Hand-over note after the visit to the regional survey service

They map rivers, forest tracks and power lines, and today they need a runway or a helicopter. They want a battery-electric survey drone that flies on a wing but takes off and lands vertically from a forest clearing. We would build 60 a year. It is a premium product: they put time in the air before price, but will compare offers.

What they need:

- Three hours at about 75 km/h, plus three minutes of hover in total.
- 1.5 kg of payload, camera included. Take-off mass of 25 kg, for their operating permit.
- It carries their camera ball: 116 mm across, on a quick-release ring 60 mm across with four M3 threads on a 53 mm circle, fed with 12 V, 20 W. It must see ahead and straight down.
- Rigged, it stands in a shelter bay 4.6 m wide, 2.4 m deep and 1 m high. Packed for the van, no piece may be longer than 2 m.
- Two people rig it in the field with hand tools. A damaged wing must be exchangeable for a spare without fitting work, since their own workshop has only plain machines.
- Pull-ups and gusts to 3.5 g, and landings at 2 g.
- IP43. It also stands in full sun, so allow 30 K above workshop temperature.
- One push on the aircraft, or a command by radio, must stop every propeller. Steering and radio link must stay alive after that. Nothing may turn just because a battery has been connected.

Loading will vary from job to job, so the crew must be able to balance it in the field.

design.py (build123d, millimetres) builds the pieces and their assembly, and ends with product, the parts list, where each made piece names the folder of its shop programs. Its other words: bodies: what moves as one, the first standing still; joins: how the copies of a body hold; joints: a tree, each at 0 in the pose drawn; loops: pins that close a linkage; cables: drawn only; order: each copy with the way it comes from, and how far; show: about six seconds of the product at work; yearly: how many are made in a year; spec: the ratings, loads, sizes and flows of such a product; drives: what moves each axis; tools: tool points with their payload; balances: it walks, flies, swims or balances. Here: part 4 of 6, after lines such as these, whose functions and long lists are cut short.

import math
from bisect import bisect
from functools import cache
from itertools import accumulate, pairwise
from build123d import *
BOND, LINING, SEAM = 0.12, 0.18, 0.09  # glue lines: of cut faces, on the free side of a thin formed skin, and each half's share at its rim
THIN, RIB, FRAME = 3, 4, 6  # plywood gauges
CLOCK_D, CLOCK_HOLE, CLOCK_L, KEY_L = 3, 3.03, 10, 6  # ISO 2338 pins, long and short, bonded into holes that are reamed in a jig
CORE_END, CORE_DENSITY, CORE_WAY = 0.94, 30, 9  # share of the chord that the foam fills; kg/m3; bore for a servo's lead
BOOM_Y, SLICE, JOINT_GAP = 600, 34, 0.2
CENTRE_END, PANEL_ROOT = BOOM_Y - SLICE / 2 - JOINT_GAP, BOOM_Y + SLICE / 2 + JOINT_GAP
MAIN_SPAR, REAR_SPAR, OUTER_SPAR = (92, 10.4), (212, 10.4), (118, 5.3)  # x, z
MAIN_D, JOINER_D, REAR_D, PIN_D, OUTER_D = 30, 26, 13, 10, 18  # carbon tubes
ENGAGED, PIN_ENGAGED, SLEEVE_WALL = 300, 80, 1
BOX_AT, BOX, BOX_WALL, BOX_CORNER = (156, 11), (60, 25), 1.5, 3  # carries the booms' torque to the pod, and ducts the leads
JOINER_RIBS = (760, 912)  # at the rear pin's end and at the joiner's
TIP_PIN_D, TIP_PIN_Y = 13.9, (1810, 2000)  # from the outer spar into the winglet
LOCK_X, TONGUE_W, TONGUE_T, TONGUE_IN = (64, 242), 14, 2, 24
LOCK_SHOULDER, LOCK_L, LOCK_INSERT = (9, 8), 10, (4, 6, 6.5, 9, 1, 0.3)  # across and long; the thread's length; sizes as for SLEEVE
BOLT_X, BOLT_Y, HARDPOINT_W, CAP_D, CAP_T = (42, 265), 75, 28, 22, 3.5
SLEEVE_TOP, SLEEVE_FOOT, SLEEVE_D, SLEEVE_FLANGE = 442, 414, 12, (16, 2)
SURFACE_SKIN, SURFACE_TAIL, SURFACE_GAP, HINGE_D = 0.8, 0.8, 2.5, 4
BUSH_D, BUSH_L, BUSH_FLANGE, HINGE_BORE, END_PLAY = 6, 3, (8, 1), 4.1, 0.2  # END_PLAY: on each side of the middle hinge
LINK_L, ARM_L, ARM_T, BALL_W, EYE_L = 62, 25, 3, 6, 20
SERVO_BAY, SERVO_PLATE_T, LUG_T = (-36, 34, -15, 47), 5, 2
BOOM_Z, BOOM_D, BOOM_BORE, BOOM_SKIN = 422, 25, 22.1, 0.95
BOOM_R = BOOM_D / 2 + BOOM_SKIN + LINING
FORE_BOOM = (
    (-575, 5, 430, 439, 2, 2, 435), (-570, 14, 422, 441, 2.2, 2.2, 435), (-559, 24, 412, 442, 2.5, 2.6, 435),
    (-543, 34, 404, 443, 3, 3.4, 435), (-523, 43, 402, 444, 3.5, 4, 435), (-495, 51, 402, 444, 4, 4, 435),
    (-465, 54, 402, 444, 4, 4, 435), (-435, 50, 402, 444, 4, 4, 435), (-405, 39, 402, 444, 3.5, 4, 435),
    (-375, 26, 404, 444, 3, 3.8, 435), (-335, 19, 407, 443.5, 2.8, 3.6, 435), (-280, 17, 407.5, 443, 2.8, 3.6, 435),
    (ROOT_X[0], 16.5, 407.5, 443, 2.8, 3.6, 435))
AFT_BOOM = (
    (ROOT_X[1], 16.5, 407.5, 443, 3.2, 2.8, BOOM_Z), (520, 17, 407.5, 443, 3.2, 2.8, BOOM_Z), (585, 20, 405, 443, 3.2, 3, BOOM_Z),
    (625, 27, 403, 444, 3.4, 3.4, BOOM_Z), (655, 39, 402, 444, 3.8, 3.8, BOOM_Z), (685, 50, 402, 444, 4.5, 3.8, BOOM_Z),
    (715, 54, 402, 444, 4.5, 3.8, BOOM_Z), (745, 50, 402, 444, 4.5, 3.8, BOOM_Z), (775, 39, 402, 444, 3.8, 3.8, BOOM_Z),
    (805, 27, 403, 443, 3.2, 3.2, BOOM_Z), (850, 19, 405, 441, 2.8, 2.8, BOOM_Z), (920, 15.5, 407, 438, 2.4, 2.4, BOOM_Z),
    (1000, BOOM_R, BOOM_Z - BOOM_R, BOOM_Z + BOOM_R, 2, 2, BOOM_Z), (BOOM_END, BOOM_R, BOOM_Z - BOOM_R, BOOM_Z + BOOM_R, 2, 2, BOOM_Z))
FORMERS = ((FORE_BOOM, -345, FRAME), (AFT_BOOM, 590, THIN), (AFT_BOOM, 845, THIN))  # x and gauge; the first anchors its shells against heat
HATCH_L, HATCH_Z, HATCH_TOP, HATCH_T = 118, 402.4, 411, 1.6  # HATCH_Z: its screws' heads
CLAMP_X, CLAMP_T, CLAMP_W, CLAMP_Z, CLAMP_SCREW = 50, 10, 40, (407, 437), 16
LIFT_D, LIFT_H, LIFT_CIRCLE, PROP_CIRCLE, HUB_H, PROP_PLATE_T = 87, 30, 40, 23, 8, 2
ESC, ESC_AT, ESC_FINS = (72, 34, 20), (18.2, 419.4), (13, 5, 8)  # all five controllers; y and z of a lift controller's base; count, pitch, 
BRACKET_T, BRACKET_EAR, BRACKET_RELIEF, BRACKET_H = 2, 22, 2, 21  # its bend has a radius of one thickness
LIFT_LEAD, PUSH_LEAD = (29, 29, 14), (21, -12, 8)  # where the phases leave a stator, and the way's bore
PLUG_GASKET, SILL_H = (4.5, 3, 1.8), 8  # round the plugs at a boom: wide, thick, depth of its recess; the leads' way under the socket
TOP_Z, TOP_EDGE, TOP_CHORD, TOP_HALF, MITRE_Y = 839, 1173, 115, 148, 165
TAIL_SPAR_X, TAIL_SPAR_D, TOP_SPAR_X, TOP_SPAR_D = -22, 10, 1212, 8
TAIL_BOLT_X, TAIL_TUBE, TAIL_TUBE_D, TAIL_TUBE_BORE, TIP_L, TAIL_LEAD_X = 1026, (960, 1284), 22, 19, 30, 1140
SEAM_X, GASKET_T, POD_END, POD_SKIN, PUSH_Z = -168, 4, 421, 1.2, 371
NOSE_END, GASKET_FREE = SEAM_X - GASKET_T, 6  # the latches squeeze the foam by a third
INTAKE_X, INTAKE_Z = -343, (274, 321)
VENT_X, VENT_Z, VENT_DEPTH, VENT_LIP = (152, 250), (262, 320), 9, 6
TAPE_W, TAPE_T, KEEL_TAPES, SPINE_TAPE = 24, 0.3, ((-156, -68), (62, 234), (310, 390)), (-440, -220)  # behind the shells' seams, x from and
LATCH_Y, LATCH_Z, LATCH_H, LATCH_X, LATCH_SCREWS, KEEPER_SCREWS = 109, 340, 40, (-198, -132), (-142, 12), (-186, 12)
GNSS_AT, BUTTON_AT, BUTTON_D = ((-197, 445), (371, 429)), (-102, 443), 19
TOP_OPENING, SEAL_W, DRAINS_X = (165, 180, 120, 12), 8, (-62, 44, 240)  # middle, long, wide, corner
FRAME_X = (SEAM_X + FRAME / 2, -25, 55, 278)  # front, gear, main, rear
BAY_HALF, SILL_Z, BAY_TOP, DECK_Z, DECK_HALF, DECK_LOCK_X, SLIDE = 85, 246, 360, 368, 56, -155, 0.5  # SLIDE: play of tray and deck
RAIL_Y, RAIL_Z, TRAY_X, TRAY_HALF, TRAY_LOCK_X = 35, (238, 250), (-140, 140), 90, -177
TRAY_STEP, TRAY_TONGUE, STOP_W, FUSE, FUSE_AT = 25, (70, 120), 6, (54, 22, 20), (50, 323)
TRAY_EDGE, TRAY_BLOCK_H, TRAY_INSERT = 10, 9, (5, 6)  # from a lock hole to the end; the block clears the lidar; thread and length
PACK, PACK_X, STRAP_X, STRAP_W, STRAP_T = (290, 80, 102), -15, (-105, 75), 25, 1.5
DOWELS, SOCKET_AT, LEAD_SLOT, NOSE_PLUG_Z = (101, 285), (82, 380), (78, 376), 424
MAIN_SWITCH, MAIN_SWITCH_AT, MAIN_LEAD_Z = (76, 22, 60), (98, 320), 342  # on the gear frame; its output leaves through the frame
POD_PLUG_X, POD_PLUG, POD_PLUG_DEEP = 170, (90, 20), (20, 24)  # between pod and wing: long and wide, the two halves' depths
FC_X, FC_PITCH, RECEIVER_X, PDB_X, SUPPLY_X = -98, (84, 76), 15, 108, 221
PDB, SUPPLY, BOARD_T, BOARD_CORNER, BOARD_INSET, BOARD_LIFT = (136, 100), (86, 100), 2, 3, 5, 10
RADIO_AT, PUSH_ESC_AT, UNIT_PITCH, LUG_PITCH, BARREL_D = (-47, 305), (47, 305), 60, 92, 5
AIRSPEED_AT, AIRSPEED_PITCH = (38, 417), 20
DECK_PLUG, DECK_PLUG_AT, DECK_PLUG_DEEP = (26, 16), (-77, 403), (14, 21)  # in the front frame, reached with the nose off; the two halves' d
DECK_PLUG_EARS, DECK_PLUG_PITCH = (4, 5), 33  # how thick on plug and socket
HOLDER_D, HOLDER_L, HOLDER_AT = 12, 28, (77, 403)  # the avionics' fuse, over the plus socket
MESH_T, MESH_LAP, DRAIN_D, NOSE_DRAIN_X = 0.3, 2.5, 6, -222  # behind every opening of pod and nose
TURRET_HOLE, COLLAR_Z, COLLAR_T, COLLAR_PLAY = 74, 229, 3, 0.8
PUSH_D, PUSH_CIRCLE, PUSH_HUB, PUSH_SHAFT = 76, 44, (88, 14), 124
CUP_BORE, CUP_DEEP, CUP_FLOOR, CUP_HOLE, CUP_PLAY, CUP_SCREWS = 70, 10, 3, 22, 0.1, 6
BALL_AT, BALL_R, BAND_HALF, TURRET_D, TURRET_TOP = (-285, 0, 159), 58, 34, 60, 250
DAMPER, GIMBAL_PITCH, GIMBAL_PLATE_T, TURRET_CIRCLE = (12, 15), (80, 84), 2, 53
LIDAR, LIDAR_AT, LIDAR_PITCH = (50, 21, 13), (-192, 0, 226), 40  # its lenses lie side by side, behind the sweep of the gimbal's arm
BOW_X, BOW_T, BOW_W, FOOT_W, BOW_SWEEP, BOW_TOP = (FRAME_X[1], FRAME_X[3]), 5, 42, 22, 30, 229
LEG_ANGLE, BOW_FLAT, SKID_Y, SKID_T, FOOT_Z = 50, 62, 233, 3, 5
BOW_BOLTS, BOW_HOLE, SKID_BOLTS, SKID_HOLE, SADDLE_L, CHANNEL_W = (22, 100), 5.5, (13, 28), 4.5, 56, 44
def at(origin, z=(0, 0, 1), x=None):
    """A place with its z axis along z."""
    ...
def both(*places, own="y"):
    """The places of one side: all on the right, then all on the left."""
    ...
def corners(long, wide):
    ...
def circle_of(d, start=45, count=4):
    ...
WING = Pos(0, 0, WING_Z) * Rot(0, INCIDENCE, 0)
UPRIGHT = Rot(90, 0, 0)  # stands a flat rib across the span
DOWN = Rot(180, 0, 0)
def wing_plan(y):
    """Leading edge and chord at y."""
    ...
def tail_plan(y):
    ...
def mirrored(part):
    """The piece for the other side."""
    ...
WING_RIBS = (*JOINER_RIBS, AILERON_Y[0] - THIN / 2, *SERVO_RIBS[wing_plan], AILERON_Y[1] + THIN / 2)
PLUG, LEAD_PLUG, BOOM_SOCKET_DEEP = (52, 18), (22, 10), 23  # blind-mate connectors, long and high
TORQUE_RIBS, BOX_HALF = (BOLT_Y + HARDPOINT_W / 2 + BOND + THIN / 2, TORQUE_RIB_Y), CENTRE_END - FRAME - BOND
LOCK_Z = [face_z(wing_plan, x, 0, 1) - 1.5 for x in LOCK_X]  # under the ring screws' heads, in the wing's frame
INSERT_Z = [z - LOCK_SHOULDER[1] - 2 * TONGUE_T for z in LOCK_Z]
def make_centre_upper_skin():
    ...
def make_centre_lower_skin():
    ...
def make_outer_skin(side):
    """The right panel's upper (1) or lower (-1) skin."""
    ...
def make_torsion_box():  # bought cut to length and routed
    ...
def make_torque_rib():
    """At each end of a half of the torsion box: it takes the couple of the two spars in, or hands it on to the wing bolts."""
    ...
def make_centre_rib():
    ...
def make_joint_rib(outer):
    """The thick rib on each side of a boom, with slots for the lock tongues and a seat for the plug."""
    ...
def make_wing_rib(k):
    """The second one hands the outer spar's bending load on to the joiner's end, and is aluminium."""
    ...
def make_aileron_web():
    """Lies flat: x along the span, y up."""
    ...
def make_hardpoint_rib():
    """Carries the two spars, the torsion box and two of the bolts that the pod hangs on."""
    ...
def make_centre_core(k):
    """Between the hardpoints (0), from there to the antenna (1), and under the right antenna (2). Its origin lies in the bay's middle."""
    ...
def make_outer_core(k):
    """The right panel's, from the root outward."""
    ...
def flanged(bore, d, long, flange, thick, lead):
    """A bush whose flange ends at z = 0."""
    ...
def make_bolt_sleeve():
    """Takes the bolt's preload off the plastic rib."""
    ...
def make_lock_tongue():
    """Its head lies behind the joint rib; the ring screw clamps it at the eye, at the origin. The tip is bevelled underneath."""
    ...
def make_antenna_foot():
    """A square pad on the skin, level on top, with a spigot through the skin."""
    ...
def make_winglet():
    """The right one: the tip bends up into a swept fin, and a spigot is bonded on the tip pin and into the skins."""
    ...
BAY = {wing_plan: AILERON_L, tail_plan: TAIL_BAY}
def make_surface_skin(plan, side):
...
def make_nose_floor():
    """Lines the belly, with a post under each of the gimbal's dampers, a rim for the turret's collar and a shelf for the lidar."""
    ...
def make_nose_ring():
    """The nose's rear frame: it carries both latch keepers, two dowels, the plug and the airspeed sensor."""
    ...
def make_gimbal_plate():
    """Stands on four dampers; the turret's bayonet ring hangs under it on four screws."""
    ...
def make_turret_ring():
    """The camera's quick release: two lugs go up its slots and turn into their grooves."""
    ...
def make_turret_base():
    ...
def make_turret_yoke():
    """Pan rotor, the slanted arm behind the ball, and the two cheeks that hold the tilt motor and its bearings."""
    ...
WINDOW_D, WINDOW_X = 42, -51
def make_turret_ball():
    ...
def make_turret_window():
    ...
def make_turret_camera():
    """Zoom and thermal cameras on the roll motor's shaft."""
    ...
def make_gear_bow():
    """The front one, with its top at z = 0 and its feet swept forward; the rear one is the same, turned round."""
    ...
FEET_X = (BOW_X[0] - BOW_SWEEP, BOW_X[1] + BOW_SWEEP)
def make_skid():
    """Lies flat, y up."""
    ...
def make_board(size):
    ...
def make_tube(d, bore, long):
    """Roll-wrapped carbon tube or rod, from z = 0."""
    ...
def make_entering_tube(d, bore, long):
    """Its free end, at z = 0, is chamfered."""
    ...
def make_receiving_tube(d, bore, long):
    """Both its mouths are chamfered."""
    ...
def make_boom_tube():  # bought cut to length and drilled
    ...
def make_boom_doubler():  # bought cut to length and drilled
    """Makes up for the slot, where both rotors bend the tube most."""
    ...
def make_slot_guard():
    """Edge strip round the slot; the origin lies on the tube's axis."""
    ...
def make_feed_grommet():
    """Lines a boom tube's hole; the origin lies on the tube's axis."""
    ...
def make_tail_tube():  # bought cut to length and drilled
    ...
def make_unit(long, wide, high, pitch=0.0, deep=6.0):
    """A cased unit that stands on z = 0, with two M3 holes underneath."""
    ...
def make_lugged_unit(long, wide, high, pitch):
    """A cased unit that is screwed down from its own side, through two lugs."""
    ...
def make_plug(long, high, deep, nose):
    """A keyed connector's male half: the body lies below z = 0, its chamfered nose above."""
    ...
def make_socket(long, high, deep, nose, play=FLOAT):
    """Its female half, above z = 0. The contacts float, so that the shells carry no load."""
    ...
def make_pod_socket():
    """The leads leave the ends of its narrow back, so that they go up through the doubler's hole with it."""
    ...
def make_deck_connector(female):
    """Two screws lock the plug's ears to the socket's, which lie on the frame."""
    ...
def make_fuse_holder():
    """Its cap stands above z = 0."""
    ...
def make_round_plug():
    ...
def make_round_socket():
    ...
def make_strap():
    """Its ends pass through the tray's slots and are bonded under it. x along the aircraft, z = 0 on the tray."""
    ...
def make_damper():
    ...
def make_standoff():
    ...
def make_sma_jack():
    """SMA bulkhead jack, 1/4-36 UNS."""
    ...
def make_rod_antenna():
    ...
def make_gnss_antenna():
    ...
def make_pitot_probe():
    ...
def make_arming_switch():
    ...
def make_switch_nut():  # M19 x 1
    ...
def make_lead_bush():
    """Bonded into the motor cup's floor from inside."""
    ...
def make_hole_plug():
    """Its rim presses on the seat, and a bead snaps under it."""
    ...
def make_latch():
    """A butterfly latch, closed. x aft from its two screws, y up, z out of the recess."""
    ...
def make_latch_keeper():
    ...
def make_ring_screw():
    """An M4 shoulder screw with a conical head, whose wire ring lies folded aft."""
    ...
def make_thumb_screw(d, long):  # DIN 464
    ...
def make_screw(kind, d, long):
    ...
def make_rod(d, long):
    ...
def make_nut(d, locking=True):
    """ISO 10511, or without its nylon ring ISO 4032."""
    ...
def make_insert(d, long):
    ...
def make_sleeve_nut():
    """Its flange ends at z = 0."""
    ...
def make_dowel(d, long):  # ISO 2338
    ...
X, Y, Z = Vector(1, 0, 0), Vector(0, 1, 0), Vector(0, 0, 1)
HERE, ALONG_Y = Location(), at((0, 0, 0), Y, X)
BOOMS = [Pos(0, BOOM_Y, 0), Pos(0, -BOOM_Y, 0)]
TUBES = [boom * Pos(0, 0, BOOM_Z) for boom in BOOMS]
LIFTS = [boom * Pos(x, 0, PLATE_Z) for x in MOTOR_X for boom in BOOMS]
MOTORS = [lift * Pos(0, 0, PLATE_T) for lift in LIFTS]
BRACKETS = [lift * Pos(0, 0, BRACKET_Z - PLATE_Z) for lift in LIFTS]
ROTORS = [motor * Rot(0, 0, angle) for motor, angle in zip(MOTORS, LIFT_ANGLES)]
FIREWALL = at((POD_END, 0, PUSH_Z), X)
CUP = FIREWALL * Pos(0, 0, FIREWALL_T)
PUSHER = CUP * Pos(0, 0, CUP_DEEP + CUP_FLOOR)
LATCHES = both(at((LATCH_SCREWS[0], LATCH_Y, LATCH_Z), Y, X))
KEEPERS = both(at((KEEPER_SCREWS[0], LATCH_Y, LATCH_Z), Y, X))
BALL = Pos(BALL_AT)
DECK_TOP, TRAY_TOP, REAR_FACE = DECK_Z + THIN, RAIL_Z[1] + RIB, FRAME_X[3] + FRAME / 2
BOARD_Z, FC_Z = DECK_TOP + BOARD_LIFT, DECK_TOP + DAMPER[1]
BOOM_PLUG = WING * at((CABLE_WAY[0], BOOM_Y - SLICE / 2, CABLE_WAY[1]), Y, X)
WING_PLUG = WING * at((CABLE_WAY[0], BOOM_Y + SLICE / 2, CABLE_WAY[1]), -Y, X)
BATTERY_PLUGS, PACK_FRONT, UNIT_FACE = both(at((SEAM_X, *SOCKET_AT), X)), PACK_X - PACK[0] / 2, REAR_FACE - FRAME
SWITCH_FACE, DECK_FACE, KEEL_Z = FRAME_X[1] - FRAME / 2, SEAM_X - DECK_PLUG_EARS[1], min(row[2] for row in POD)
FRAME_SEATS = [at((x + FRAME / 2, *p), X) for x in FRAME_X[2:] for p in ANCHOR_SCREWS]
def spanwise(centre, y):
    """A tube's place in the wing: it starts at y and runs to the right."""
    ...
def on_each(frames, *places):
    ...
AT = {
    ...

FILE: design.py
    "Top spar": [Pos(TOP_SPAR_X, -TOP_SPAR_HALF, TOP_Z) * ALONG_Y],
    "Tail tube": TUBES,
    "Tail filler": on_each(BOOMS, Pos(TAIL_BOLT_X, 0, BOOM_Z) * SHEET_X),
    "Boom tip": on_each(BOOMS, at((TAIL_TUBE[1], 0, BOOM_Z), X)),
    "Tail plug": on_each(BOOMS, at((TAIL_TUBE[0], 0, BOOM_Z), X)),
    "Tail socket": on_each(BOOMS, at((TAIL_TUBE[0], 0, BOOM_Z), X)),
    "Connector pin": on_each(TUBES, SOCKET_PIN, PLUG_PIN),
    "Tail bolt": on_each(BOOMS, Pos(TAIL_BOLT_X, 0, BOOM_Z + BOOM_R)),
    "Tail nut": on_each(BOOMS, Pos(TAIL_BOLT_X, 0, BOOM_Z - BOOM_R) * DOWN),
    # booms
    "Boom tube": TUBES,
    "Boom doubler": TUBES,
    "Slot guard": TUBES,
    "Clocking pin": on_each(TUBES, ROOT_PIN, *CLAMP_PINS),
    "Feed grommet": [boom * Pos(x, 0, BOOM_Z) for x in FEEDS_X for boom in BOOMS],
    "Right boom root": both(BOOMS[0])[:1],
    "Left boom root": both(BOOMS[0])[1:],
    "Joiner sleeve": both(spanwise(MAIN_SPAR, BOOM_Y - SLICE / 2)),
    "Pin sleeve": both(spanwise(REAR_SPAR, BOOM_Y - SLICE / 2)),
    "Fore boom upper shell": BOOMS,
    "Fore boom lower shell": BOOMS,
    "Fore hatch": BOOMS,
    "Aft boom upper shell": BOOMS,
    "Aft boom lower shell": BOOMS,
    "Aft hatch": BOOMS,
    "Boom former 1": on_each(BOOMS, Pos(FORMERS[0][1], 0, 0) * SHEET_X),
    "Boom former 2": on_each(BOOMS, Pos(FORMERS[1][1], 0, 0) * SHEET_X),
    "Boom former 3": on_each(BOOMS, Pos(FORMERS[2][1], 0, 0) * SHEET_X),
    "Boom socket": both(BOOM_PLUG, own="x"),
    "Wing socket": both(WING_PLUG, own="x"),
    "Socket sill": both(BOOM_PLUG * Pos(0, (PLUG[1] + SILL_H) / 2, PLUG_GASKET[2] + FRAME / 2), own="x"),
    "Boom plug gasket": both(BOOM_PLUG * Pos(0, 0, PLUG_GASKET[2] - PLUG_GASKET[1] / 2), own="x"),
    "Wing plug gasket": both(WING_PLUG * Pos(0, 0, PLUG_GASKET[2] - PLUG_GASKET[1] / 2), own="x"),
    "Lock insert": both(*(WING * Pos(x, BOOM_Y, z) for x, z in zip(LOCK_X, INSERT_Z))),
    "Ring screw": both(*(WING * Pos(x, BOOM_Y, z) for x, z in zip(LOCK_X, LOCK_Z))),
    # lift drives
    "Tube clamp": on_each(LIFTS, *(Pos(x, 0, BOOM_Z - PLATE_Z) * SHEET_X for x in (-CLAMP_X, CLAMP_X))),
    "Motor plate": LIFTS,
    "Plate screw, thread lock": on_each(MOTORS, *(Pos(*p) for p in corners(2 * CLAMP_X, 2 * CLAMP_SCREW))),
    "Hatch screw, nylon patch": on_each(LIFTS, *(Pos(*p, HATCH_Z - PLATE_Z) * DOWN for p in HATCH_SCREWS)),
    "Lead bush": [PUSHER * Pos(*PUSH_LEAD[:2], -CUP_FLOOR)],
    "Lift controller": on_each(LIFTS, at((0, ESC_AT[0], ESC_AT[1] - PLATE_Z), Y, X)),
    "Controller bracket": BRACKETS,
    "Controller screw, thread lock": on_each(BRACKETS, *(at((x, ESC_AT[0] - BRACKET_T, z), -Y) for x, z in BRACKET_HOLES),
                                             *(Pos(*p) * DOWN for p in BRACKET_SCREWS)),
    "Lift motor stator": [motor * Rot(0, 0, 90 * (motor.position.X < 0)) for motor in MOTORS],
    "Lift motor bearing": on_each(MOTORS, *(Pos(0, 0, z) for z, _ in LIFT_SEATS)),
    "Lift motor rotor": ROTORS,
    "Lift motor bell": ROTORS,
    "Motor screw, thread lock": [*on_each(LIFTS, *(Pos(*p) * DOWN for p in circle_of(LIFT_CIRCLE))),
                                 *on_each([CUP], *(Pos(*p, CUP_DEEP) * DOWN for p in circle_of(PUSH_CIRCLE, 0)))],
    "Clockwise propeller": on_each(ROTORS[1:3], Pos(0, 0, LIFT_H)),
    "Anticlockwise propeller": on_each(ROTORS[::3], Pos(0, 0, LIFT_H)),
    "Hub plate": on_each(ROTORS, Pos(0, 0, LIFT_H + HUB_H + PROP_PLATE_T / 2)),
    "Hub screw, thread lock": on_each(ROTORS, *(Pos(*p, LIFT_H + HUB_H + PROP_PLATE_T) for p in circle_of(PROP_CIRCLE))),
    # pusher drive
    "Firewall": [FIREWALL],
    "Motor cup": [CUP],
    "Cup screw, nylon patch": on_each([CUP * Pos(0, 0, CUP_SCREW_Z)], *RADIAL),
    "Frame washer": FRAME_SEATS,
    "Frame screw, thread lock": on_each(FRAME_SEATS, Pos(0, 0, 0.8)),
    "Pusher motor stator": [PUSHER],
    "Pusher motor bearing": on_each([PUSHER], *(Pos(0, 0, z) for z, _ in PUSH_SEATS)),
    "Pusher motor rotor": [PUSHER],
    "Pusher motor bell": [PUSHER],
    "Pusher propeller": [at((PUSHER * Pos(0, 0, sum(PUSH_HUB))).position, -X, Z)],
    "Pusher washer": [PUSHER * Pos(0, 0, sum(PUSH_HUB))],
    "Pusher nut": [PUSHER * Pos(0, 0, sum(PUSH_HUB) + 1.6)],
    "Pusher controller": [at((UNIT_FACE, *PUSH_ESC_AT), -X, Z)],
    # pod
    "Right pod shell": both(HERE)[:1],
    "Left pod shell": both(HERE)[1:],
    "Fore keel tape": [HERE],
    "Middle keel tape": [HERE],
    "Aft keel tape": [HERE],
    "Right vent": both(HERE)[:1],
    "Left vent": both(HERE)[1:],
    "Vent mesh": both(Pos(VENT_X[0] - VENT_LIP - BOND - MESH_T / 2, 0, 0) * SHEET_X, own="z"),
    "Right outlet mesh": both(HERE)[:1],
    "Left outlet mesh": both(HERE)[1:],
    "Drain mesh": [*(Pos(x, 0, KEEL_Z + POD_SKIN + LINING) for x in DRAINS_X), Pos(NOSE_DRAIN_X, 0, KEEL_Z + LINED + 2 + LINING)],
    "Right grip": both(HERE)[:1],
    "Left grip": both(HERE)[1:],
    "Right latch pocket": both(HERE)[:1],
    "Left latch pocket": both(HERE)[1:],
    "Front frame": [Pos(FRAME_X[0], 0, 0) * SHEET_X],
    "Gear frame": [Pos(FRAME_X[1], 0, 0) * SHEET_X],
    "Main frame": [Pos(FRAME_X[2], 0, 0) * SHEET_X],
    "Rear frame": [Pos(FRAME_X[3], 0, 0) * SHEET_X],
    "Frame insert": [at((x + FRAME + 1, *p), X) for x, spots in ((UNIT_FACE, UNIT_SCREWS), (SWITCH_FACE, SWITCH_SCREWS)) for p in spots],
    "Coaming": [HERE],
    "Wing seal": [SEAL_SEAT * Pos(0, 0, GASKET_FREE / 2)],
    "Pod plug": [POD_PLUG_AT],
    "Tail ring": [HERE],
    "Rail": both(Pos(0, RAIL_Y, 0) * UPRIGHT, own="z"),
    "Wing anchor": [Pos(x, y, SLEEVE_FOOT) for x in BOLT_X for y in (BOLT_Y, -BOLT_Y)],
    "Rear antenna seat": [HERE],
    "Switch seat": [HERE],
    "Arming switch": [Pos(BUTTON_AT[0], 0, BUTTON_AT[1])],
    "Switch nut": [Pos(BUTTON_AT[0], 0, BUTTON_AT[1] - SWITCH_SEAT - 1.5)],
    "Nose gasket": [Pos(SEAM_X - GASKET_FREE / 2, 0, 0) * SHEET_X],
    "Nose latch": LATCHES,
    "Latch keeper": KEEPERS,
    "Latch insert": on_each(LATCHES + KEEPERS, *(Pos(0, y, 0) for y in (-LATCH_SCREWS[1], LATCH_SCREWS[1]))),
    "Latch screw, nylon patch": on_each(LATCHES + KEEPERS, *(Pos(0, y, 1.5) for y in (-LATCH_SCREWS[1], LATCH_SCREWS[1]))),
    # battery
    "Battery tray": [Pos(0, 0, TRAY_TOP - RIB / 2)],
    "Battery stop": [Pos(PACK_X + way * (PACK[0] + STOP_W) / 2, 0, TRAY_TOP + FRAME / 2) for way in (-1, 1)],
    "Battery pack": both(Pos(PACK_X, PACK[1] / 2, TRAY_TOP)),
    "Pack fuse": both(at((PACK_FRONT, *FUSE_AT), -X, Z)),
    "Battery strap": [Pos(x, 0, TRAY_TOP) for x in STRAP_X],
    "Tray block": [Pos(TRAY_LOCK_X, 0, RAIL_Z[1])],
    "Tray insert": [Pos(TRAY_LOCK_X + x, y, RAIL_Z[1]) for x, y in TRAY_LOCKS],
    "Tray screw": [Pos(TRAY_LOCK_X, 0, TRAY_TOP)],
    "Battery socket": BATTERY_PLUGS,
    "Battery plug": BATTERY_PLUGS,
    "Main switch": [at((SWITCH_FACE, *MAIN_SWITCH_AT), -X, Z)],
    "Avionics fuse": [at((SEAM_X, *HOLDER_AT), -X)],
    # avionics
    "Deck": [Pos(0, 0, DECK_Z + THIN / 2)],
    "Deck block": [Pos(DECK_LOCK_X, 0, DECK_Z)],
    "Deck insert": [Pos(DECK_LOCK_X, 0, DECK_Z)],
    "Deck lock": [Pos(DECK_LOCK_X, 0, DECK_TOP)],
    "Distribution board": [Pos(PDB_X, 0, BOARD_Z)],
    "Supply board": [Pos(SUPPLY_X, 0, BOARD_Z)],
    "Standoff": [Pos(*p, DECK_TOP) for p in BOARD_POSTS],
    "Damper": [*(Pos(*p, DECK_TOP) for p in FC_POSTS), *(Pos(*p, DAMPER_Z) for p in GIMBAL_POSTS)],
    "Board screw, thread lock": [*(Pos(*p, BOARD_Z + BOARD_T) for p in BOARD_POSTS), *(Pos(*p, TURRET_TOP + GIMBAL_PLATE_T) for p in GIMBAL_POSTS)],
    "Deck screw, thread lock": [*(Pos(*p, DECK_Z) * DOWN for p in (*BOARD_POSTS, *FC_POSTS, *RECEIVER_SCREWS)), *(Pos(*p, FC_Z + THIN) for p in FC_POSTS),
                                *(Pos(FC_X + x, 0, FC_Z) * DOWN for x in (-UNIT_PITCH / 2, UNIT_PITCH / 2))],
    "Avionics tray": [Pos(FC_X, 0, FC_Z + THIN / 2)],
    "Flight controller": [Pos(FC_X, 0, FC_Z + THIN)],
    "Satellite receiver": [Pos(RECEIVER_X, 0, DECK_TOP) * Rot(0, 0, 90)],
    "Datalink computer": [at((UNIT_FACE, *RADIO_AT), -X, Z)],
    "Unit screw, nylon patch": [*(at((UNIT_FACE - LUG_T, *p), -X) for p in UNIT_SCREWS), *(at((NOSE_END, *p), X) for p in AIRSPEED_SCREWS),
                                *(at((SWITCH_FACE - LUG_T, *p), -X) for p in SWITCH_SCREWS)],
    "Nose socket": [at((SEAM_X, 0, NOSE_PLUG_Z), X)],
    "Deck socket": [at((DECK_FACE, *DECK_PLUG_AT), X)],
    "Deck plug": [at((DECK_FACE, *DECK_PLUG_AT), X)],
    "Deck plug screw, nylon patch": [at((DECK_FACE - DECK_PLUG_EARS[0], DECK_PLUG_AT[0] + k * DECK_PLUG_PITCH / 2, DECK_PLUG_AT[1]), -X) for k in (-1, 1)],
    # nose
    "Right nose shell": both(HERE)[:1],

    "Left nose shell": both(HERE)[1:],
    "Nose tape": [HERE],
    "Nose tip": [HERE],
    "Intake": [HERE],
    "Intake mesh": both(Pos(INTAKE_X + 2 + BOND + MESH_T / 2, 0, 0) * SHEET_X, own="z"),
    "Right rain baffle": both(HERE)[:1],
    "Left rain baffle": both(HERE)[1:],
    "Nose floor": [HERE],
    "Turret collar": [Pos(BALL_AT[0], 0, COLLAR_Z + COLLAR_T / 2)],
    "Nose ring": [HERE],
    "Front antenna seat": [HERE],
    "Nose plug": [at((SEAM_X, 0, NOSE_PLUG_Z), X)],
    "Dowel": both(at((NOSE_END - DOWEL_IN, *DOWELS), X)),
    "Pitot probe": [at((TIP_X, 0, TIP_Z), -X)],
    "Airspeed sensor": [at((NOSE_END - BULKHEAD_T, *AIRSPEED_AT), -X)],
    "Lidar": [Pos(LIDAR_AT) * Rot(0, 0, 90)],
    "Lidar screw": [Pos(*p, LIDAR_AT[2] - FLOOR_GRIP) * DOWN for p in LIDAR_SCREWS],
    "Gimbal plate": [Pos(BALL_AT[0], 0, TURRET_TOP + GIMBAL_PLATE_T / 2)],
    "Gimbal screw, nylon patch": [*(Pos(*p, DAMPER_Z - FLOOR_GRIP) * DOWN for p in GIMBAL_POSTS),
                                  *(Pos(BALL_AT[0] + x, y, TURRET_TOP + GIMBAL_PLATE_T) for x, y in circle_of(TURRET_CIRCLE))],
    "Gimbal ring": [BALL],
    "Gimbal base": [BALL],
    "Gimbal yoke": [BALL],
    "Gimbal ball": [BALL],
    "Gimbal window": [BALL * at((WINDOW_X, 0, 0), -X)],
    "Gimbal camera": [BALL],
    # landing gear
    "Front gear saddle": [HERE],
    "Rear gear saddle": [HERE],
    "Gear bow": [Pos(BOW_X[0], 0, BOW_TOP), Pos(BOW_X[1], 0, BOW_TOP) * Rot(0, 0, 180)],
    "Bow bolt": [Pos(x + u, v, BOW_TOP - BOW_T) * DOWN for x in BOW_X for u, v in corners(*BOW_BOLTS)],
    "Bow nut": [Pos(x + u, v, NUT_TOP) for x in BOW_X for u, v in corners(*BOW_BOLTS)],
    "Skid": both(Pos(0, SKID_Y + SKID_T / 2, 0) * UPRIGHT, own="z"),
    "Skid bolt": both(*(at((x, SKID_Y + SKID_T, z), Y) for x in FEET_X for z in SKID_BOLTS)),
    "Skid nut": both(*(at((x, SKID_Y - BOW_T, z), -Y) for x in FEET_X for z in SKID_BOLTS)),
}

if __name__ == "__main__":
    assembly = Compound(children=[
        *[place * make_centre_upper_skin() for place in AT["Centre upper skin"]],  # Centre upper skin
        *[place * make_centre_lower_skin() for place in AT["Centre lower skin"]],  # Centre lower skin
        *[place * make_receiving_tube(MAIN_D, JOINER_D + 0.1, 2 * CENTRE_END) for place in AT["Main spar"]],  # Main spar
        *[place * make_receiving_tube(REAR_D, PIN_D + 0.1, 2 * CENTRE_END) for place in AT["Rear spar"]],  # Rear spar
        *[place * make_torsion_box() for place in AT["Torsion box"]],  # Torsion box
        *[place * make_torque_rib() for place in AT["Torque rib"]],  # Torque rib
        *[place * make_centre_core(1) for place in AT["Centre core"]],  # Centre core
        *[place * make_centre_core(0) for place in AT["Middle core"]],  # Middle core
        *[place * make_centre_core(2) for place in AT["Right antenna core"]],  # Right antenna core
        *[place * mirrored(make_centre_core(2)) for place in AT["Left antenna core"]],  # Left antenna core
        *[place * make_hardpoint_rib() for place in AT["Hardpoint rib"]],  # Hardpoint rib
        *[place * make_centre_rib() for place in AT["Centre rib"]],  # Centre rib
        *[place * make_joint_rib(0) for place in AT["Centre end rib"]],  # Centre end rib
        *[place * make_wing_doubler() for place in AT["Wing doubler"]],  # Wing doubler
        *[place * make_pod_socket() for place in AT["Pod socket"]],  # Pod socket
        *[place * make_lock_tongue() for place in AT["Lock tongue"]],  # Lock tongue
        *[place * make_plug(*PLUG, 16, 6) for place in AT["Boom plug"]],  # Boom plug
        *[place * make_bolt_sleeve() for place in AT["Bolt sleeve"]],  # Bolt sleeve
        *[place * make_screw("ISO4762", 6, 40) for place in AT["Wing bolt, nylon patch"]],  # Wing bolt, nylon patch
        *[place * make_hole_plug() for place in AT["Hole plug"]],  # Hole plug
        *[place * make_antenna_foot() for place in AT["Antenna foot"]],  # Antenna foot
        *[place * make_sma_jack() for place in AT["SMA jack"]],  # SMA jack
        *[place * make_rod_antenna() for place in AT["Datalink antenna"]],  # Datalink antenna
        *[place * make_gnss_antenna() for place in AT["Satellite antenna"]],  # Satellite antenna
        *[place * make_outer_skin(1) for place in AT["Right upper skin"]],  # Right upper skin
        *[place * mirrored(make_outer_skin(1)) for place in AT["Left upper skin"]],  # Left upper skin
        *[place * make_outer_skin(-1) for place in AT["Right lower skin"]],  # Right lower skin
        *[place * mirrored(make_outer_skin(-1)) for place in AT["Left lower skin"]],  # Left lower skin
        *[place * make_winglet() for place in AT["Right winglet"]],  # Right winglet
        *[place * mirrored(make_winglet()) for place in AT["Left winglet"]],  # Left winglet
        *[place * make_outer_core(0) for place in AT["Right wing core 1"]],  # Right wing core 1
        *[place * mirrored(make_outer_core(0)) for place in AT["Left wing core 1"]],  # Left wing core 1
        *[place * make_outer_core(1) for place in AT["Right wing core 2"]],  # Right wing core 2
        *[place * mirrored(make_outer_core(1)) for place in AT["Left wing core 2"]],  # Left wing core 2
        *[place * make_outer_core(2) for place in AT["Right wing core 3"]],  # Right wing core 3
        *[place * mirrored(make_outer_core(2)) for place in AT["Left wing core 3"]],  # Left wing core 3
        *[place * make_outer_core(3) for place in AT["Right wing core 4"]],  # Right wing core 4
        *[place * mirrored(make_outer_core(3)) for place in AT["Left wing core 4"]],  # Left wing core 4
        *[place * make_outer_core(4) for place in AT["Right wing core 5"]],  # Right wing core 5
        *[place * mirrored(make_outer_core(4)) for place in AT["Left wing core 5"]],  # Left wing core 5
        *[place * make_outer_core(5) for place in AT["Right wing core 6"]],  # Right wing core 6
        *[place * mirrored(make_outer_core(5)) for place in AT["Left wing core 6"]],  # Left wing core 6
        *[place * make_joint_rib(1) for place in AT["Root rib"]],  # Root rib
        *[place * make_wing_rib(0) for place in AT["Wing rib 1"]],  # Wing rib 1
        *[place * make_wing_rib(1) for place in AT["Wing rib 2"]],  # Wing rib 2
        *[place * make_wing_rib(2) for place in AT["Wing rib 3"]],  # Wing rib 3
        *[place * make_wing_rib(3) for place in AT["Wing rib 4"]],  # Wing rib 4
        *[place * make_wing_rib(4) for place in AT["Wing rib 5"]],  # Wing rib 5
        *[place * make_wing_rib(5) for place in AT["Wing rib 6"]],  # Wing rib 6
        *[place * make_aileron_web() for place in AT["Aileron web"]],  # Aileron web
        *[place * make_entering_tube(JOINER_D, JOINER_D - 4, 2 * ENGAGED + SLICE) for place in AT["Wing joiner"]],  # Wing joiner
        *[place * make_entering_tube(PIN_D, PIN_D - 4, JOINER_RIBS[0] + 3 - CENTRE_END + PIN_ENGAGED) for place in AT["Rear pin"]],  # Rear pin
        *[place * make_tube(OUTER_D, OUTER_D - 4, WING_RIBS[-1] + 3 - PANEL_ROOT) for place in AT["Outer spar"]],  # Outer spar
        *[place * make_tube(TIP_PIN_D, 12, TIP_PIN_Y[1] - TIP_PIN_Y[0] - 1) for place in AT["Tip pin"]],  # Tip pin
        *[place * make_plug(*LEAD_PLUG, 12, 5) for place in AT["Wing plug"]],  # Wing plug
        *[place * make_surface_skin(wing_plan, 1) for place in AT["Aileron skin A"]],  # Aileron skin A
        *[place * make_surface_skin(wing_plan, -1) for place in AT["Aileron skin B"]],  # Aileron skin B
        *[place * make_surface_rib(wing_plan, 0) for place in AT["Aileron rib 1"]],  # Aileron rib 1
        *[place * make_surface_rib(wing_plan, 1) for place in AT["Aileron rib 2"]],  # Aileron rib 2
        *[place * make_surface_rib(wing_plan, 2) for place in AT["Aileron rib 3"]],  # Aileron rib 3
        *[place * make_tube(HINGE_D, 0, BAY[wing_plan] + 2 * BUSH_L) for place in AT["Aileron hinge rod"]],  # Aileron hinge rod
        *[place * make_horn(wing_plan) for place in AT["Aileron horn"]],  # Aileron horn
        *[place * make_hinge_lug(wing_plan) for place in AT["Aileron hinge lug"]],  # Aileron hinge lug
        *[place * make_servo_cover(wing_plan) for place in AT["Right aileron servo cover"]],  # Right aileron servo cover
        *[place * mirrored(make_servo_cover(wing_plan)) for place in AT["Left aileron servo cover"]],  # Left aileron servo cover
        *[place * make_surface_skin(tail_plan, 1) for place in AT["Ruddervator skin A"]],  # Ruddervator skin A
        *[place * make_surface_skin(tail_plan, -1) for place in AT["Ruddervator skin B"]],  # Ruddervator skin B
        *[place * make_surface_rib(tail_plan, 0) for place in AT["Ruddervator rib 1"]],  # Ruddervator rib 1
        *[place * make_surface_rib(tail_plan, 1) for place in AT["Ruddervator rib 2"]],  # Ruddervator rib 2
        *[place * make_surface_rib(tail_plan, 2) for place in AT["Ruddervator rib 3"]],  # Ruddervator rib 3
        *[place * make_surface_rib(tail_plan, 3) for place in AT["Ruddervator rib 4"]],  # Ruddervator rib 4
        *[place * make_tube(HINGE_D, 0, BAY[tail_plan] + 2 * BUSH_L) for place in AT["Ruddervator hinge rod"]],  # Ruddervator hinge rod
        *[place * make_horn(tail_plan) for place in AT["Ruddervator horn"]],  # Ruddervator horn
        *[place * make_hinge_lug(tail_plan) for place in AT["Ruddervator hinge lug"]],  # Ruddervator hinge lug
        *[place * mirrored(make_servo_cover(tail_plan)) for place in AT["Right ruddervator servo cover"]],  # Right ruddervator servo cover
        *[place * make_servo_cover(tail_plan) for place in AT["Left ruddervator servo cover"]],  # Left ruddervator servo cover
        *[place * make_hinge_bush() for place in AT["Hinge bush"]],  # Hinge bush
        *[place * make_hinge_bush() for place in AT["Hinge collar"]],  # Hinge collar
        *[place * make_servo_plate() for place in AT["Servo plate"]],  # Servo plate
        *[place * make_servo_case() for place in AT["Servo case"]],  # Servo case
        *[place * make_servo_output() for place in AT["Servo output"]],  # Servo output
        *[place * make_screw("TAPPING", 2.2, 6.5) for place in AT["Servo screw"]],  # Servo screw
        *[place * make_screw("TAPPING", 2.2, 13) for place in AT["Cover screw"]],  # Cover screw
        *[place * make_link_ball() for place in AT["Link ball"]],  # Link ball
        *[place * make_ball_link() for place in AT["Link eye"]],  # Link eye
        *[place * make_rod(3, 40) for place in AT["Pushrod"]],  # Pushrod
        *[place * make_nut(3, locking=False) for place in AT["Jam nut"]],  # Jam nut
        *[place * make_screw("ISO4762", 3, 14) for place in AT["Link screw"]],  # Link screw
        *[place * make_nut(3) for place in AT["Link nut"]],  # Link nut
        *[place * mirrored(make_tail_skin(1)) for place in AT["Right tail outer skin"]],  # Right tail outer skin
        *[place * make_tail_skin(1) for place in AT["Left tail outer skin"]],  # Left tail outer skin
        *[place * mirrored(make_tail_skin(-1)) for place in AT["Right tail inner skin"]],  # Right tail inner skin
        *[place * make_tail_skin(-1) for place in AT["Left tail inner skin"]],  # Left tail inner skin
        *[place * mirrored(make_tail_foot()) for place in AT["Right tail foot"]],  # Right tail foot
        *[place * make_tail_foot() for place in AT["Left tail foot"]],  # Left tail foot
        *[place * mirrored(make_tail_corner()) for place in AT["Right tail corner"]],  # Right tail corner
        *[place * make_tail_corner() for place in AT["Left tail corner"]],  # Left tail corner
        *[place * make_top_skin() for place in AT["Tail top skin"]],  # Tail top skin
        *[place * make_tail_rib(0) for place in AT["Tail rib 1"]],  # Tail rib 1
        *[place * make_tail_rib(1) for place in AT["Tail rib 2"]],  # Tail rib 2
        *[place * make_tail_web() for place in AT["Tail web"]],  # Tail web
        *[place * make_tail_core(False) for place in AT["Tail root core"]],  # Tail root core
        *[place * make_tail_core(True) for place in AT["Tail core"]],  # Tail core
        *[place * make_top_core() for place in AT["Tail top core"]],  # Tail top core
        *[place * make_tube(TAIL_SPAR_D, TAIL_SPAR_D - 2, TAIL_SPAR_Y[1] - TAIL_SPAR_Y[0]) for place in AT["Tail spar"]],  # Tail spar
        *[place * make_tube(TOP_SPAR_D, TOP_SPAR_D - 2, 2 * TOP_SPAR_HALF) for place in AT["Top spar"]],  # Top spar
        *[place * make_tail_tube() for place in AT["Tail tube"]],  # Tail tube
        *[place * make_tail_filler() for place in AT["Tail filler"]],  # Tail filler
        *[place * make_boom_tip() for place in AT["Boom tip"]],  # Boom tip
        *[place * make_round_plug() for place in AT["Tail plug"]],  # Tail plug
        *[place * make_round_socket() for place in AT["Tail socket"]],  # Tail socket
        *[place * make_dowel(CLOCK_D, KEY_L) for place in AT["Connector pin"]],  # Connector pin
        *[place * make_screw("ISO7380", 4, 35) for place in AT["Tail bolt"]],  # Tail bolt
        *[place * make_nut(4) for place in AT["Tail nut"]],  # Tail nut
        *[place * make_boom_tube() for place in AT["Boom tube"]],  # Boom tube
        *[place * make_boom_doubler() for place in AT["Boom doubler"]],  # Boom doubler
        *[place * make_slot_guard() for place in AT["Slot guard"]],  # Slot guard
        *[place * make_dowel(CLOCK_D, CLOCK_L) for place in AT["Clocking pin"]],  # Clocking pin
        *[place * make_feed_grommet() for place in AT["Feed grommet"]],  # Feed grommet
        *[place * make_boom_root() for place in AT["Right boom root"]],  # Right boom root
        *[place * mirrored(make_boom_root()) for place in AT["Left boom root"]],  # Left boom root
        *[place * make_receiving_tube(JOINER_D + 2 * SLEEVE_WALL, JOINER_D + 0.1, SLICE) for place in AT["Joiner sleeve"]],  # Joiner sleeve
        *[place * make_receiving_tube(PIN_D + 2 * SLEEVE_WALL, PIN_D + 0.1, SLICE) for place in AT["Pin sleeve"]],  # Pin sleeve
        *[place * make_boom_shell(FORE_BOOM, "upper") for place in AT["Fore boom upper shell"]],  # Fore boom upper shell
        *[place * make_boom_shell(FORE_BOOM, "lower") for place in AT["Fore boom lower shell"]],  # Fore boom lower shell
        *[place * make_hatch(FORE_BOOM) for place in AT["Fore hatch"]],  # Fore hatch
        *[place * make_boom_shell(AFT_BOOM, "upper") for place in AT["Aft boom upper shell"]],  # Aft boom upper shell
        *[place * make_boom_shell(AFT_BOOM, "lower") for place in AT["Aft boom lower shell"]],  # Aft boom lower shell
        *[place * make_hatch(AFT_BOOM) for place in AT["Aft hatch"]],  # Aft hatch
        *[place * make_boom_former(0) for place in AT["Boom former 1"]],  # Boom former 1
        *[place * make_boom_former(1) for place in AT["Boom former 2"]],  # Boom former 2
        *[place * make_boom_former(2) for place in AT["Boom former 3"]],  # Boom former 3
        *[place * make_socket(*PLUG, BOOM_SOCKET_DEEP, 6) for place in AT["Boom socket"]],  # Boom socket
        *[place * make_socket(*LEAD_PLUG, 8, 5) for place in AT["Wing socket"]],  # Wing socket
        *[place * make_socket_sill() for place in AT["Socket sill"]],  # Socket sill
        *[place * make_plug_gasket(PLUG) for place in AT["Boom plug gasket"]],  # Boom plug gasket
        *[place * make_plug_gasket(LEAD_PLUG) for place in AT["Wing plug gasket"]],  # Wing plug gasket
        *[place * flanged(*LOCK_INSERT) for place in AT["Lock insert"]],  # Lock insert
        *[place * make_ring_screw() for place in AT["Ring screw"]],  # Ring screw
        *[place * make_tube_clamp() for place in AT["Tube clamp"]],  # Tube clamp
        *[place * make_motor_plate() for place in AT["Motor plate"]],  # Motor plate
        *[place * make_screw("ISO7380", 3, 8) for place in AT["Plate screw, thread lock"]],  # Plate screw, thread lock
        *[place * make_screw("ISO10642", 3, 10) for place in AT["Hatch screw, nylon patch"]],  # Hatch screw, nylon patch
        *[place * make_lead_bush() for place in AT["Lead bush"]],  # Lead bush
        *[place * make_lift_controller() for place in AT["Lift controller"]],  # Lift controller
        *[place * make_controller_bracket() for place in AT["Controller bracket"]],  # Controller bracket
        *[place * make_screw("ISO7380", 3, 8) for place in AT["Controller screw, thread lock"]],  # Controller screw, thread lock
        *[place * make_lift_stator() for place in AT["Lift motor stator"]],  # Lift motor stator
        *[place * make_motor_bearing() for place in AT["Lift motor bearing"]],  # Lift motor bearing
        *[place * make_lift_magnets() for place in AT["Lift motor rotor"]],  # Lift motor rotor
        *[place * make_lift_bell() for place in AT["Lift motor bell"]],  # Lift motor bell
        *[place * make_screw("ISO4762", 4, 10) for place in AT["Motor screw, thread lock"]],  # Motor screw, thread lock
        *[place * make_lift_propeller(-1) for place in AT["Clockwise propeller"]],  # Clockwise propeller
        *[place * make_lift_propeller(1) for place in AT["Anticlockwise propeller"]],  # Anticlockwise propeller
        *[place * make_propeller_plate() for place in AT["Hub plate"]],  # Hub plate
        *[place * make_screw("ISO4762", 3, 14) for place in AT["Hub screw, thread lock"]],  # Hub screw, thread lock
        *[place * make_firewall() for place in AT["Firewall"]],  # Firewall
        *[place * make_motor_cup() for place in AT["Motor cup"]],  # Motor cup
        *[place * make_screw("ISO10642", 3, 8) for place in AT["Cup screw, nylon patch"]],  # Cup screw, nylon patch
        *[place * make_tube(9, 4.3, 0.8) for place in AT["Frame washer"]],  # Frame washer
        *[place * make_screw("ISO4762", 4, 16) for place in AT["Frame screw, thread lock"]],  # Frame screw, thread lock
        *[place * make_pusher_stator() for place in AT["Pusher motor stator"]],  # Pusher motor stator
        *[place * make_motor_bearing() for place in AT["Pusher motor bearing"]],  # Pusher motor bearing
        *[place * make_pusher_magnets() for place in AT["Pusher motor rotor"]],  # Pusher motor rotor
        *[place * make_pusher_bell() for place in AT["Pusher motor bell"]],  # Pusher motor bell
        *[place * make_pusher_propeller() for place in AT["Pusher propeller"]],  # Pusher propeller
        *[place * make_tube(16, 8.4, 1.6) for place in AT["Pusher washer"]],  # Pusher washer
        *[place * make_nut(8) for place in AT["Pusher nut"]],  # Pusher nut
        *[place * make_lugged_unit(*ESC, LUG_PITCH) for place in AT["Pusher controller"]],  # Pusher controller
        *[place * make_pod_shell() for place in AT["Right pod shell"]],  # Right pod shell
        *[place * mirrored(make_pod_shell()) for place in AT["Left pod shell"]],  # Left pod shell
        *[place * make_seam_tape(*KEEL_TAPES[0]) for place in AT["Fore keel tape"]],  # Fore keel tape
        *[place * make_seam_tape(*KEEL_TAPES[1]) for place in AT["Middle keel tape"]],  # Middle keel tape
        *[place * make_seam_tape(*KEEL_TAPES[2]) for place in AT["Aft keel tape"]],  # Aft keel tape
        *[place * make_vent() for place in AT["Right vent"]],  # Right vent
        *[place * mirrored(make_vent()) for place in AT["Left vent"]],  # Left vent
        *[place * make_vent_mesh() for place in AT["Vent mesh"]],  # Vent mesh
        *[place * make_outlet_mesh() for place in AT["Right outlet mesh"]],  # Right outlet mesh
        *[place * mirrored(make_outlet_mesh()) for place in AT["Left outlet mesh"]],  # Left outlet mesh
        *[place * make_drain_mesh() for place in AT["Drain mesh"]],  # Drain mesh
        *[place * make_grip() for place in AT["Right grip"]],  # Right grip
        *[place * mirrored(make_grip()) for place in AT["Left grip"]],  # Left grip
        *[place * make_latch_pocket() for place in AT["Right latch pocket"]],  # Right latch pocket
        *[place * mirrored(make_latch_pocket()) for place in AT["Left latch pocket"]],  # Left latch pocket
        *[place * make_frame(0) for place in AT["Front frame"]],  # Front frame
        *[place * make_frame(1) for place in AT["Gear frame"]],  # Gear frame
        *[place * make_frame(2) for place in AT["Main frame"]],  # Main frame
        *[place * make_frame(3) for place in AT["Rear frame"]],  # Rear frame
        *[place * flanged(3, BARREL_D, FRAME + 0.5, 9, 1, 0.3) for place in AT["Frame insert"]],  # Frame insert
        *[place * make_coaming() for place in AT["Coaming"]],  # Coaming
        *[place * make_wing_seal() for place in AT["Wing seal"]],  # Wing seal
        *[place * make_plug(*POD_PLUG, POD_PLUG_DEEP[0], 8) for place in AT["Pod plug"]],  # Pod plug
        *[place * make_tail_ring() for place in AT["Tail ring"]],  # Tail ring
        *[place * make_rail() for place in AT["Rail"]],  # Rail
        *[place * make_wing_anchor() for place in AT["Wing anchor"]],  # Wing anchor
        *[place * make_seat(*GNSS_AT[1]) for place in AT["Rear antenna seat"]],  # Rear antenna seat
        *[place * make_seat(*BUTTON_AT, BUTTON_D + 0.3, SWITCH_SEAT) for place in AT["Switch seat"]],  # Switch seat
        *[place * make_arming_switch() for place in AT["Arming switch"]],  # Arming switch
        *[place * make_switch_nut() for place in AT["Switch nut"]],  # Switch nut
        *[place * make_nose_gasket() for place in AT["Nose gasket"]],  # Nose gasket
        *[place * make_latch() for place in AT["Nose latch"]],  # Nose latch
        *[place * make_latch_keeper() for place in AT["Latch keeper"]],  # Latch keeper
        *[place * make_insert(3, 4) for place in AT["Latch insert"]],  # Latch insert
        *[place * make_screw("ISO7380", 3, 6) for place in AT["Latch screw, nylon patch"]],  # Latch screw, nylon patch
        *[place * make_battery_tray() for place in AT["Battery tray"]],  # Battery tray
        *[place * make_battery_stop() for place in AT["Battery stop"]],  # Battery stop
        *[place * make_unit(*PACK) for place in AT["Battery pack"]],  # Battery pack
        *[place * make_unit(*FUSE) for place in AT["Pack fuse"]],  # Pack fuse
        *[place * make_strap() for place in AT["Battery strap"]],  # Battery strap
        *[place * make_tray_block() for place in AT["Tray block"]],  # Tray block
        *[place * make_insert(*TRAY_INSERT) for place in AT["Tray insert"]],  # Tray insert
        *[place * make_thumb_screw(5, 12) for place in AT["Tray screw"]],  # Tray screw
        *[place * make_socket(*SOCKET, 22, 12, play=0.05) for place in AT["Battery socket"]],  # Battery socket
        *[place * make_plug(*SOCKET, 18, 12) for place in AT["Battery plug"]],  # Battery plug
        *[place * make_lugged_unit(*MAIN_SWITCH, LUG_PITCH) for place in AT["Main switch"]],  # Main switch
        *[place * make_fuse_holder() for place in AT["Avionics fuse"]],  # Avionics fuse
        *[place * make_deck() for place in AT["Deck"]],  # Deck
        *[place * make_lock_block(DECK_LOCK_X, 30, DECK_Z - BAY_TOP, 3, 4) for place in AT["Deck block"]],  # Deck block
        *[place * make_insert(3, 4) for place in AT["Deck insert"]],  # Deck insert
        *[place * make_thumb_screw(3, 8) for place in AT["Deck lock"]],  # Deck lock
        *[place * make_board(PDB) for place in AT["Distribution board"]],  # Distribution board
        *[place * make_board(SUPPLY) for place in AT["Supply board"]],  # Supply board
        *[place * make_standoff() for place in AT["Standoff"]],  # Standoff
        *[place * make_damper() for place in AT["Damper"]],  # Damper
        *[place * make_screw("ISO7380", 3, 6) for place in AT["Board screw, thread lock"]],  # Board screw, thread lock
        *[place * make_screw("ISO7380", 3, 8) for place in AT["Deck screw, thread lock"]],  # Deck screw, thread lock
        *[place * make_avionics_tray() for place in AT["Avionics tray"]],  # Avionics tray
        *[place * make_unit(84, 52, 20, UNIT_PITCH) for place in AT["Flight controller"]],  # Flight controller
        *[place * make_unit(72, 44, 16, UNIT_PITCH) for place in AT["Satellite receiver"]],  # Satellite receiver
        *[place * make_lugged_unit(84, 56, 24, LUG_PITCH) for place in AT["Datalink computer"]],  # Datalink computer
        *[place * make_screw("ISO7380", 3, 10) for place in AT["Unit screw, nylon patch"]],  # Unit screw, nylon patch
        *[place * make_socket(*NOSE_PLUG, 12, 5) for place in AT["Nose socket"]],  # Nose socket

        *[place * make_deck_connector(True) for place in AT["Deck socket"]],  # Deck socket
        *[place * make_deck_connector(False) for place in AT["Deck plug"]],  # Deck plug
        *[place * make_screw("ISO4762", 3, 8) for place in AT["Deck plug screw, nylon patch"]],  # Deck plug screw, nylon patch
        *[place * make_nose_shell() for place in AT["Right nose shell"]],  # Right nose shell
        *[place * mirrored(make_nose_shell()) for place in AT["Left nose shell"]],  # Left nose shell
        *[place * make_seam_tape(*SPINE_TAPE, top=True) for place in AT["Nose tape"]],  # Nose tape
        *[place * make_nose_tip() for place in AT["Nose tip"]],  # Nose tip
        *[place * make_intake() for place in AT["Intake"]],  # Intake
        *[place * make_intake_mesh() for place in AT["Intake mesh"]],  # Intake mesh
        *[place * make_rain_baffle() for place in AT["Right rain baffle"]],  # Right rain baffle
        *[place * mirrored(make_rain_baffle()) for place in AT["Left rain baffle"]],  # Left rain baffle
        *[place * make_nose_floor() for place in AT["Nose floor"]],  # Nose floor
        *[place * make_turret_collar() for place in AT["Turret collar"]],  # Turret collar
        *[place * make_nose_ring() for place in AT["Nose ring"]],  # Nose ring
        *[place * make_seat(*GNSS_AT[0], glue=0.45) for place in AT["Front antenna seat"]],  # Front antenna seat
        *[place * make_plug(*NOSE_PLUG, 14, 5) for place in AT["Nose plug"]],  # Nose plug
        *[place * make_dowel(6, 20) for place in AT["Dowel"]],  # Dowel
        *[place * make_pitot_probe() for place in AT["Pitot probe"]],  # Pitot probe
        *[place * make_unit(28, 14, 10, AIRSPEED_PITCH) for place in AT["Airspeed sensor"]],  # Airspeed sensor
        *[place * make_unit(*LIDAR, LIDAR_PITCH) for place in AT["Lidar"]],  # Lidar
        *[place * make_screw("ISO4762", 3, 8) for place in AT["Lidar screw"]],  # Lidar screw
        *[place * make_gimbal_plate() for place in AT["Gimbal plate"]],  # Gimbal plate
        *[place * make_screw("ISO4762", 3, 8) for place in AT["Gimbal screw, nylon patch"]],  # Gimbal screw, nylon patch
        *[place * make_turret_ring() for place in AT["Gimbal ring"]],  # Gimbal ring
        *[place * make_turret_base() for place in AT["Gimbal base"]],  # Gimbal base
        *[place * make_turret_yoke() for place in AT["Gimbal yoke"]],  # Gimbal yoke
        *[place * make_turret_ball() for place in AT["Gimbal ball"]],  # Gimbal ball
        *[place * make_turret_window() for place in AT["Gimbal window"]],  # Gimbal window
        *[place * make_turret_camera() for place in AT["Gimbal camera"]],  # Gimbal camera
        *[place * make_gear_saddle(0) for place in AT["Front gear saddle"]],  # Front gear saddle
        *[place * make_gear_saddle(1) for place in AT["Rear gear saddle"]],  # Rear gear saddle
        *[place * make_gear_bow() for place in AT["Gear bow"]],  # Gear bow
        *[place * make_screw("ISO7380", 5, 16) for place in AT["Bow bolt"]],  # Bow bolt
        *[place * make_sleeve_nut() for place in AT["Bow nut"]],  # Bow nut
        *[place * make_skid() for place in AT["Skid"]],  # Skid
        *[place * make_screw("ISO4762", 4, 16) for place in AT["Skid bolt"]],  # Skid bolt
        *[place * make_nut(4) for place in AT["Skid nut"]],  # Skid nut
    ])


# ---------------------------------------------------------------- the product

WHITE, BLACK, CARBON_DENSITY = "#f2f2f4 paint", "#1c1c1e plastic", 1.55
SHELL = {"material": "ASA", "finish": WHITE}
FITTING = {"material": "ASA", "finish": "#55585c plastic"}
SPONGE = {"material": "foam", "finish": "black rubber"}
PLY = {"material": "plywood", "finish": "plywood"}
ALLOY = {"material": "aluminium 6061-T6", "finish": "aluminium"}
PAINTED_ALLOY = {"material": "aluminium 6061-T6", "finish": "#1c1c1e paint"}
BARE_ALLOY = {"material": "aluminium 7075-T6", "finish": "aluminium"}
BLACK_ALLOY = {"material": "aluminium 7075-T6", "finish": "#1c1c1e paint"}


def bought(name, grams=None, finish=None, material=None, threads=(), **more):
    given = dict(bought=name, grams=grams, finish=finish, material=material, threads=list(threads), **more)
    return {key: value for key, value in given.items() if value}


def carbon(d, bore, long, note=""):
    grams = round(math.pi / 4 * (d * d - bore * bore) * long * CARBON_DENSITY / 1000, 1)
    return bought(f"roll-wrapped carbon fibre {'tube' if bore else 'rod'} {d}{f' x {bore}' * bool(bore)}, {long:.0f} long{note}", grams, BLACK, "carbon fibre")


def foam_core(litres):
    return bought(f"rigid extruded polystyrene board {CORE_DENSITY} kg/m3, cut by hot wire", round(litres * CORE_DENSITY, 1), "#d9c98f plastic", "extruded polystyrene")


def seam_tape(x0, x1):
    return bought(f"glass fibre tape {TAPE_W} wide, 175 g/m2, in epoxy", round((x1 - x0) * TAPE_W * TAPE_T * 0.0016, 1), "#c9d3c4 plastic", "glass fibre")


def mesh(grams):
    return bought("woven stainless mesh, openings of 0.8 mm, cut to size", grams, "stainless steel", STAINLESS)


def thread(d, start, end, male=False):
    return {"male": male, "d": d, "pitch": {3: 0.5, 4: 0.7, 5: 0.8, 6: 1, 6.35: 0.706, 8: 1.25, 19: 1}[d], "from": list(start), "to": list(end)}


def tapped(d, spots, z0, z1):
    return [thread(d, (*spot, z0), (*spot, z1)) for spot in spots]


def underneath(pitch, deep=6):
    return tapped(3, [(-pitch / 2, 0), (pitch / 2, 0)], 0, deep)


LIFT_MOTOR = "brushless outrunner motor 8012, 150 rpm/V, 44.4 V, 2.5 kW peak, sensorless, IP43"
PUSH_MOTOR = "brushless outrunner motor 6630, 190 rpm/V, 44.4 V, 2.2 kW peak, sensorless, IP43"
SERVO = "digital wing servo 15 mm, 7.4 V, 2 N m, 2.5 A stalled, steel gears 300:1, magnetic encoder, sealed"
TURRET = "three-axis camera gimbal 12 V 20 W, 40x zoom and thermal, brushless motors with encoders, slip ring and bayonet mount"
BALL_LINK, NOSE_LATCH = "ball link M3", "butterfly draw latch, stainless"
STAINLESS, DARK = "stainless steel 304", "#2a2b2e paint"

PIECES = {
    "Centre upper skin": {**SHELL},
    "Centre lower skin": {**SHELL},
    "Main spar": carbon(MAIN_D, JOINER_D + 0.1, 2 * CENTRE_END),
    "Rear spar": carbon(REAR_D, PIN_D + 0.1, 2 * CENTRE_END),
    "Torsion box": bought(f"carbon fibre rectangular tube {BOX[0]} x {BOX[1]} x {BOX_WALL}, wound at 45 degrees, {2 * BOX_HALF:.0f} long, routed", 420, BLACK, "carbon fibre"),
    "Torque rib": {**BARE_ALLOY},
    "Centre core": foam_core(2.54),
    "Middle core": foam_core(0.72),
    "Right antenna core": foam_core(0.55),
    "Left antenna core": foam_core(0.55),
    "Hardpoint rib": {**FITTING},
    "Centre rib": {**PLY},
    "Centre end rib": {**PLY},
    "Wing doubler": {**PLY},
    "Pod socket": bought("floating blind-mate socket, side entry, 8 x 60 A, 24 signal contacts and 2 coax", 42, BLACK, "PA6-GF30"),
    "Lock tongue": {**BARE_ALLOY},
    "Boom plug": bought("keyed blind-mate plug, 4 x 60 A and 12 signal contacts", 24, BLACK, "PA6-GF30"),
    "Bolt sleeve": {**ALLOY},
    "Wing bolt, nylon patch": bought("ISO4762 M6x40", finish="stainless steel", material=STAINLESS),
    "Hole plug": bought("hole plug 22 mm with retaining bead, white silicone", 0.8, "#f2f2f4 plastic", "silicone"),
    "Antenna foot": {**SHELL},
    "SMA jack": bought("SMA bulkhead jack on RG316 coax", 5, DARK, "brass C360", [thread(6.35, (0, 0, 3), (0, 0, 10), True)]),
    "Datalink antenna": bought("glass fibre rod antenna 2.4 GHz, SMA", 38, "#e8e8ea plastic", "ASA", tapped(6.35, [(0, 0)], 3, 11)),
    "Satellite antenna": bought("helical GNSS antenna, SMA", 19, BLACK, "ASA", tapped(6.35, [(0, 0)], 3, 11)),
    "Right upper skin": {**SHELL},
    "Left upper skin": {**SHELL},
    "Right lower skin": {**SHELL},
    "Left lower skin": {**SHELL},
    "Right winglet": {**SHELL},
    "Left winglet": {**SHELL},
    "Right wing core 1": foam_core(1.01),
    "Left wing core 1": foam_core(1.01),
    "Right wing core 2": foam_core(1.13),
    "Left wing core 2": foam_core(1.13),
    "Right wing core 3": foam_core(3.03),
    "Left wing core 3": foam_core(3.03),
    "Right wing core 4": foam_core(0.71),
    "Left wing core 4": foam_core(0.71),
    "Right wing core 5": foam_core(0.53),
    "Left wing core 5": foam_core(0.53),
    "Right wing core 6": foam_core(0.29),
    "Left wing core 6": foam_core(0.29),
    "Root rib": {**PLY},
    "Wing rib 1": {**PLY},
    "Wing rib 2": {**BARE_ALLOY},
    "Wing rib 3": {**PLY},
    "Wing rib 4": {**PLY},
    "Wing rib 5": {**PLY},
    "Wing rib 6": {**PLY},
    "Aileron web": {**PLY},
    "Wing joiner": carbon(JOINER_D, JOINER_D - 4, 2 * ENGAGED + SLICE, ", ground"),
    "Rear pin": carbon(PIN_D, PIN_D - 4, JOINER_RIBS[0] + 3 - CENTRE_END + PIN_ENGAGED, ", ground"),
    "Outer spar": carbon(OUTER_D, OUTER_D - 4, WING_RIBS[-1] + 3 - PANEL_ROOT),
    "Tip pin": carbon(TIP_PIN_D, 12, TIP_PIN_Y[1] - TIP_PIN_Y[0] - 1),
    "Wing plug": bought("blind-mate plug, 4 contacts", 3, BLACK, "PA6-GF30"),
    "Aileron skin A": {**SHELL},
    "Aileron skin B": {**SHELL},
    "Aileron rib 1": {**PLY},
    "Aileron rib 2": {**PLY},
    "Aileron rib 3": {**PLY},
    "Aileron hinge rod": carbon(HINGE_D, 0, BAY[wing_plan] + 2 * BUSH_L),
    "Aileron horn": {"material": "ASA", "finish": BLACK},
    "Aileron hinge lug": {**FITTING},
    "Right aileron servo cover": {**SHELL},
    "Left aileron servo cover": {**SHELL},
    "Ruddervator skin A": {**SHELL},
    "Ruddervator skin B": {**SHELL},
    "Ruddervator rib 1": {**PLY},
    "Ruddervator rib 2": {**PLY},
    "Ruddervator rib 3": {**PLY},
    "Ruddervator rib 4": {**PLY},
    "Ruddervator hinge rod": carbon(HINGE_D, 0, BAY[tail_plan] + 2 * BUSH_L),
    "Ruddervator horn": {"material": "ASA", "finish": BLACK},
    "Ruddervator hinge lug": {**FITTING},
    "Right ruddervator servo cover": {**SHELL},
    "Left ruddervator servo cover": {**SHELL},
    "Hinge bush": {"material": "brass C360", "finish": "brass"},
    "Hinge collar": {"material": "brass C360", "finish": "brass", "folder": "hinge_bush"},
    "Servo plate": {**FITTING},
    "Servo case": bought(SERVO, 40, "#a02820 paint", "aluminium 6061-T6"),
    "Servo output": bought(SERVO, 5, BLACK, "aluminium 6061-T6"),
    "Servo screw": bought("TAPPING 2.2x6.5", finish="stainless steel", material=STAINLESS),
    "Cover screw": bought("TAPPING 2.2x13", finish=DARK, material=STAINLESS),
    "Link ball": bought(BALL_LINK, 0.7, "brass", "brass C360"),
    "Link eye": bought(BALL_LINK, 0.7, BLACK, "PA6", [thread(3, (EYE_L, 0, 0), (9, 0, 0))]),
    "Pushrod": bought("ROD M3x40", finish="stainless steel", material=STAINLESS),
    "Jam nut": bought("ISO4032 M3", finish="stainless steel", material=STAINLESS),
    "Link screw": bought("ISO4762 M3x14", finish=DARK, material=STAINLESS),
    "Link nut": bought("ISO10511 M3", finish=DARK, material=STAINLESS),
    "Right tail outer skin": {**SHELL},
    "Left tail outer skin": {**SHELL},
    "Right tail inner skin": {**SHELL},
    "Left tail inner skin": {**SHELL},
    "Right tail foot": {**SHELL},
    "Left tail foot": {**SHELL},
    "Right tail corner": {**SHELL},
    "Left tail corner": {**SHELL},
    "Tail top skin": {**SHELL},
    "Tail rib 1": {**PLY},
    "Tail rib 2": {**PLY},
    "Tail web": {**PLY},
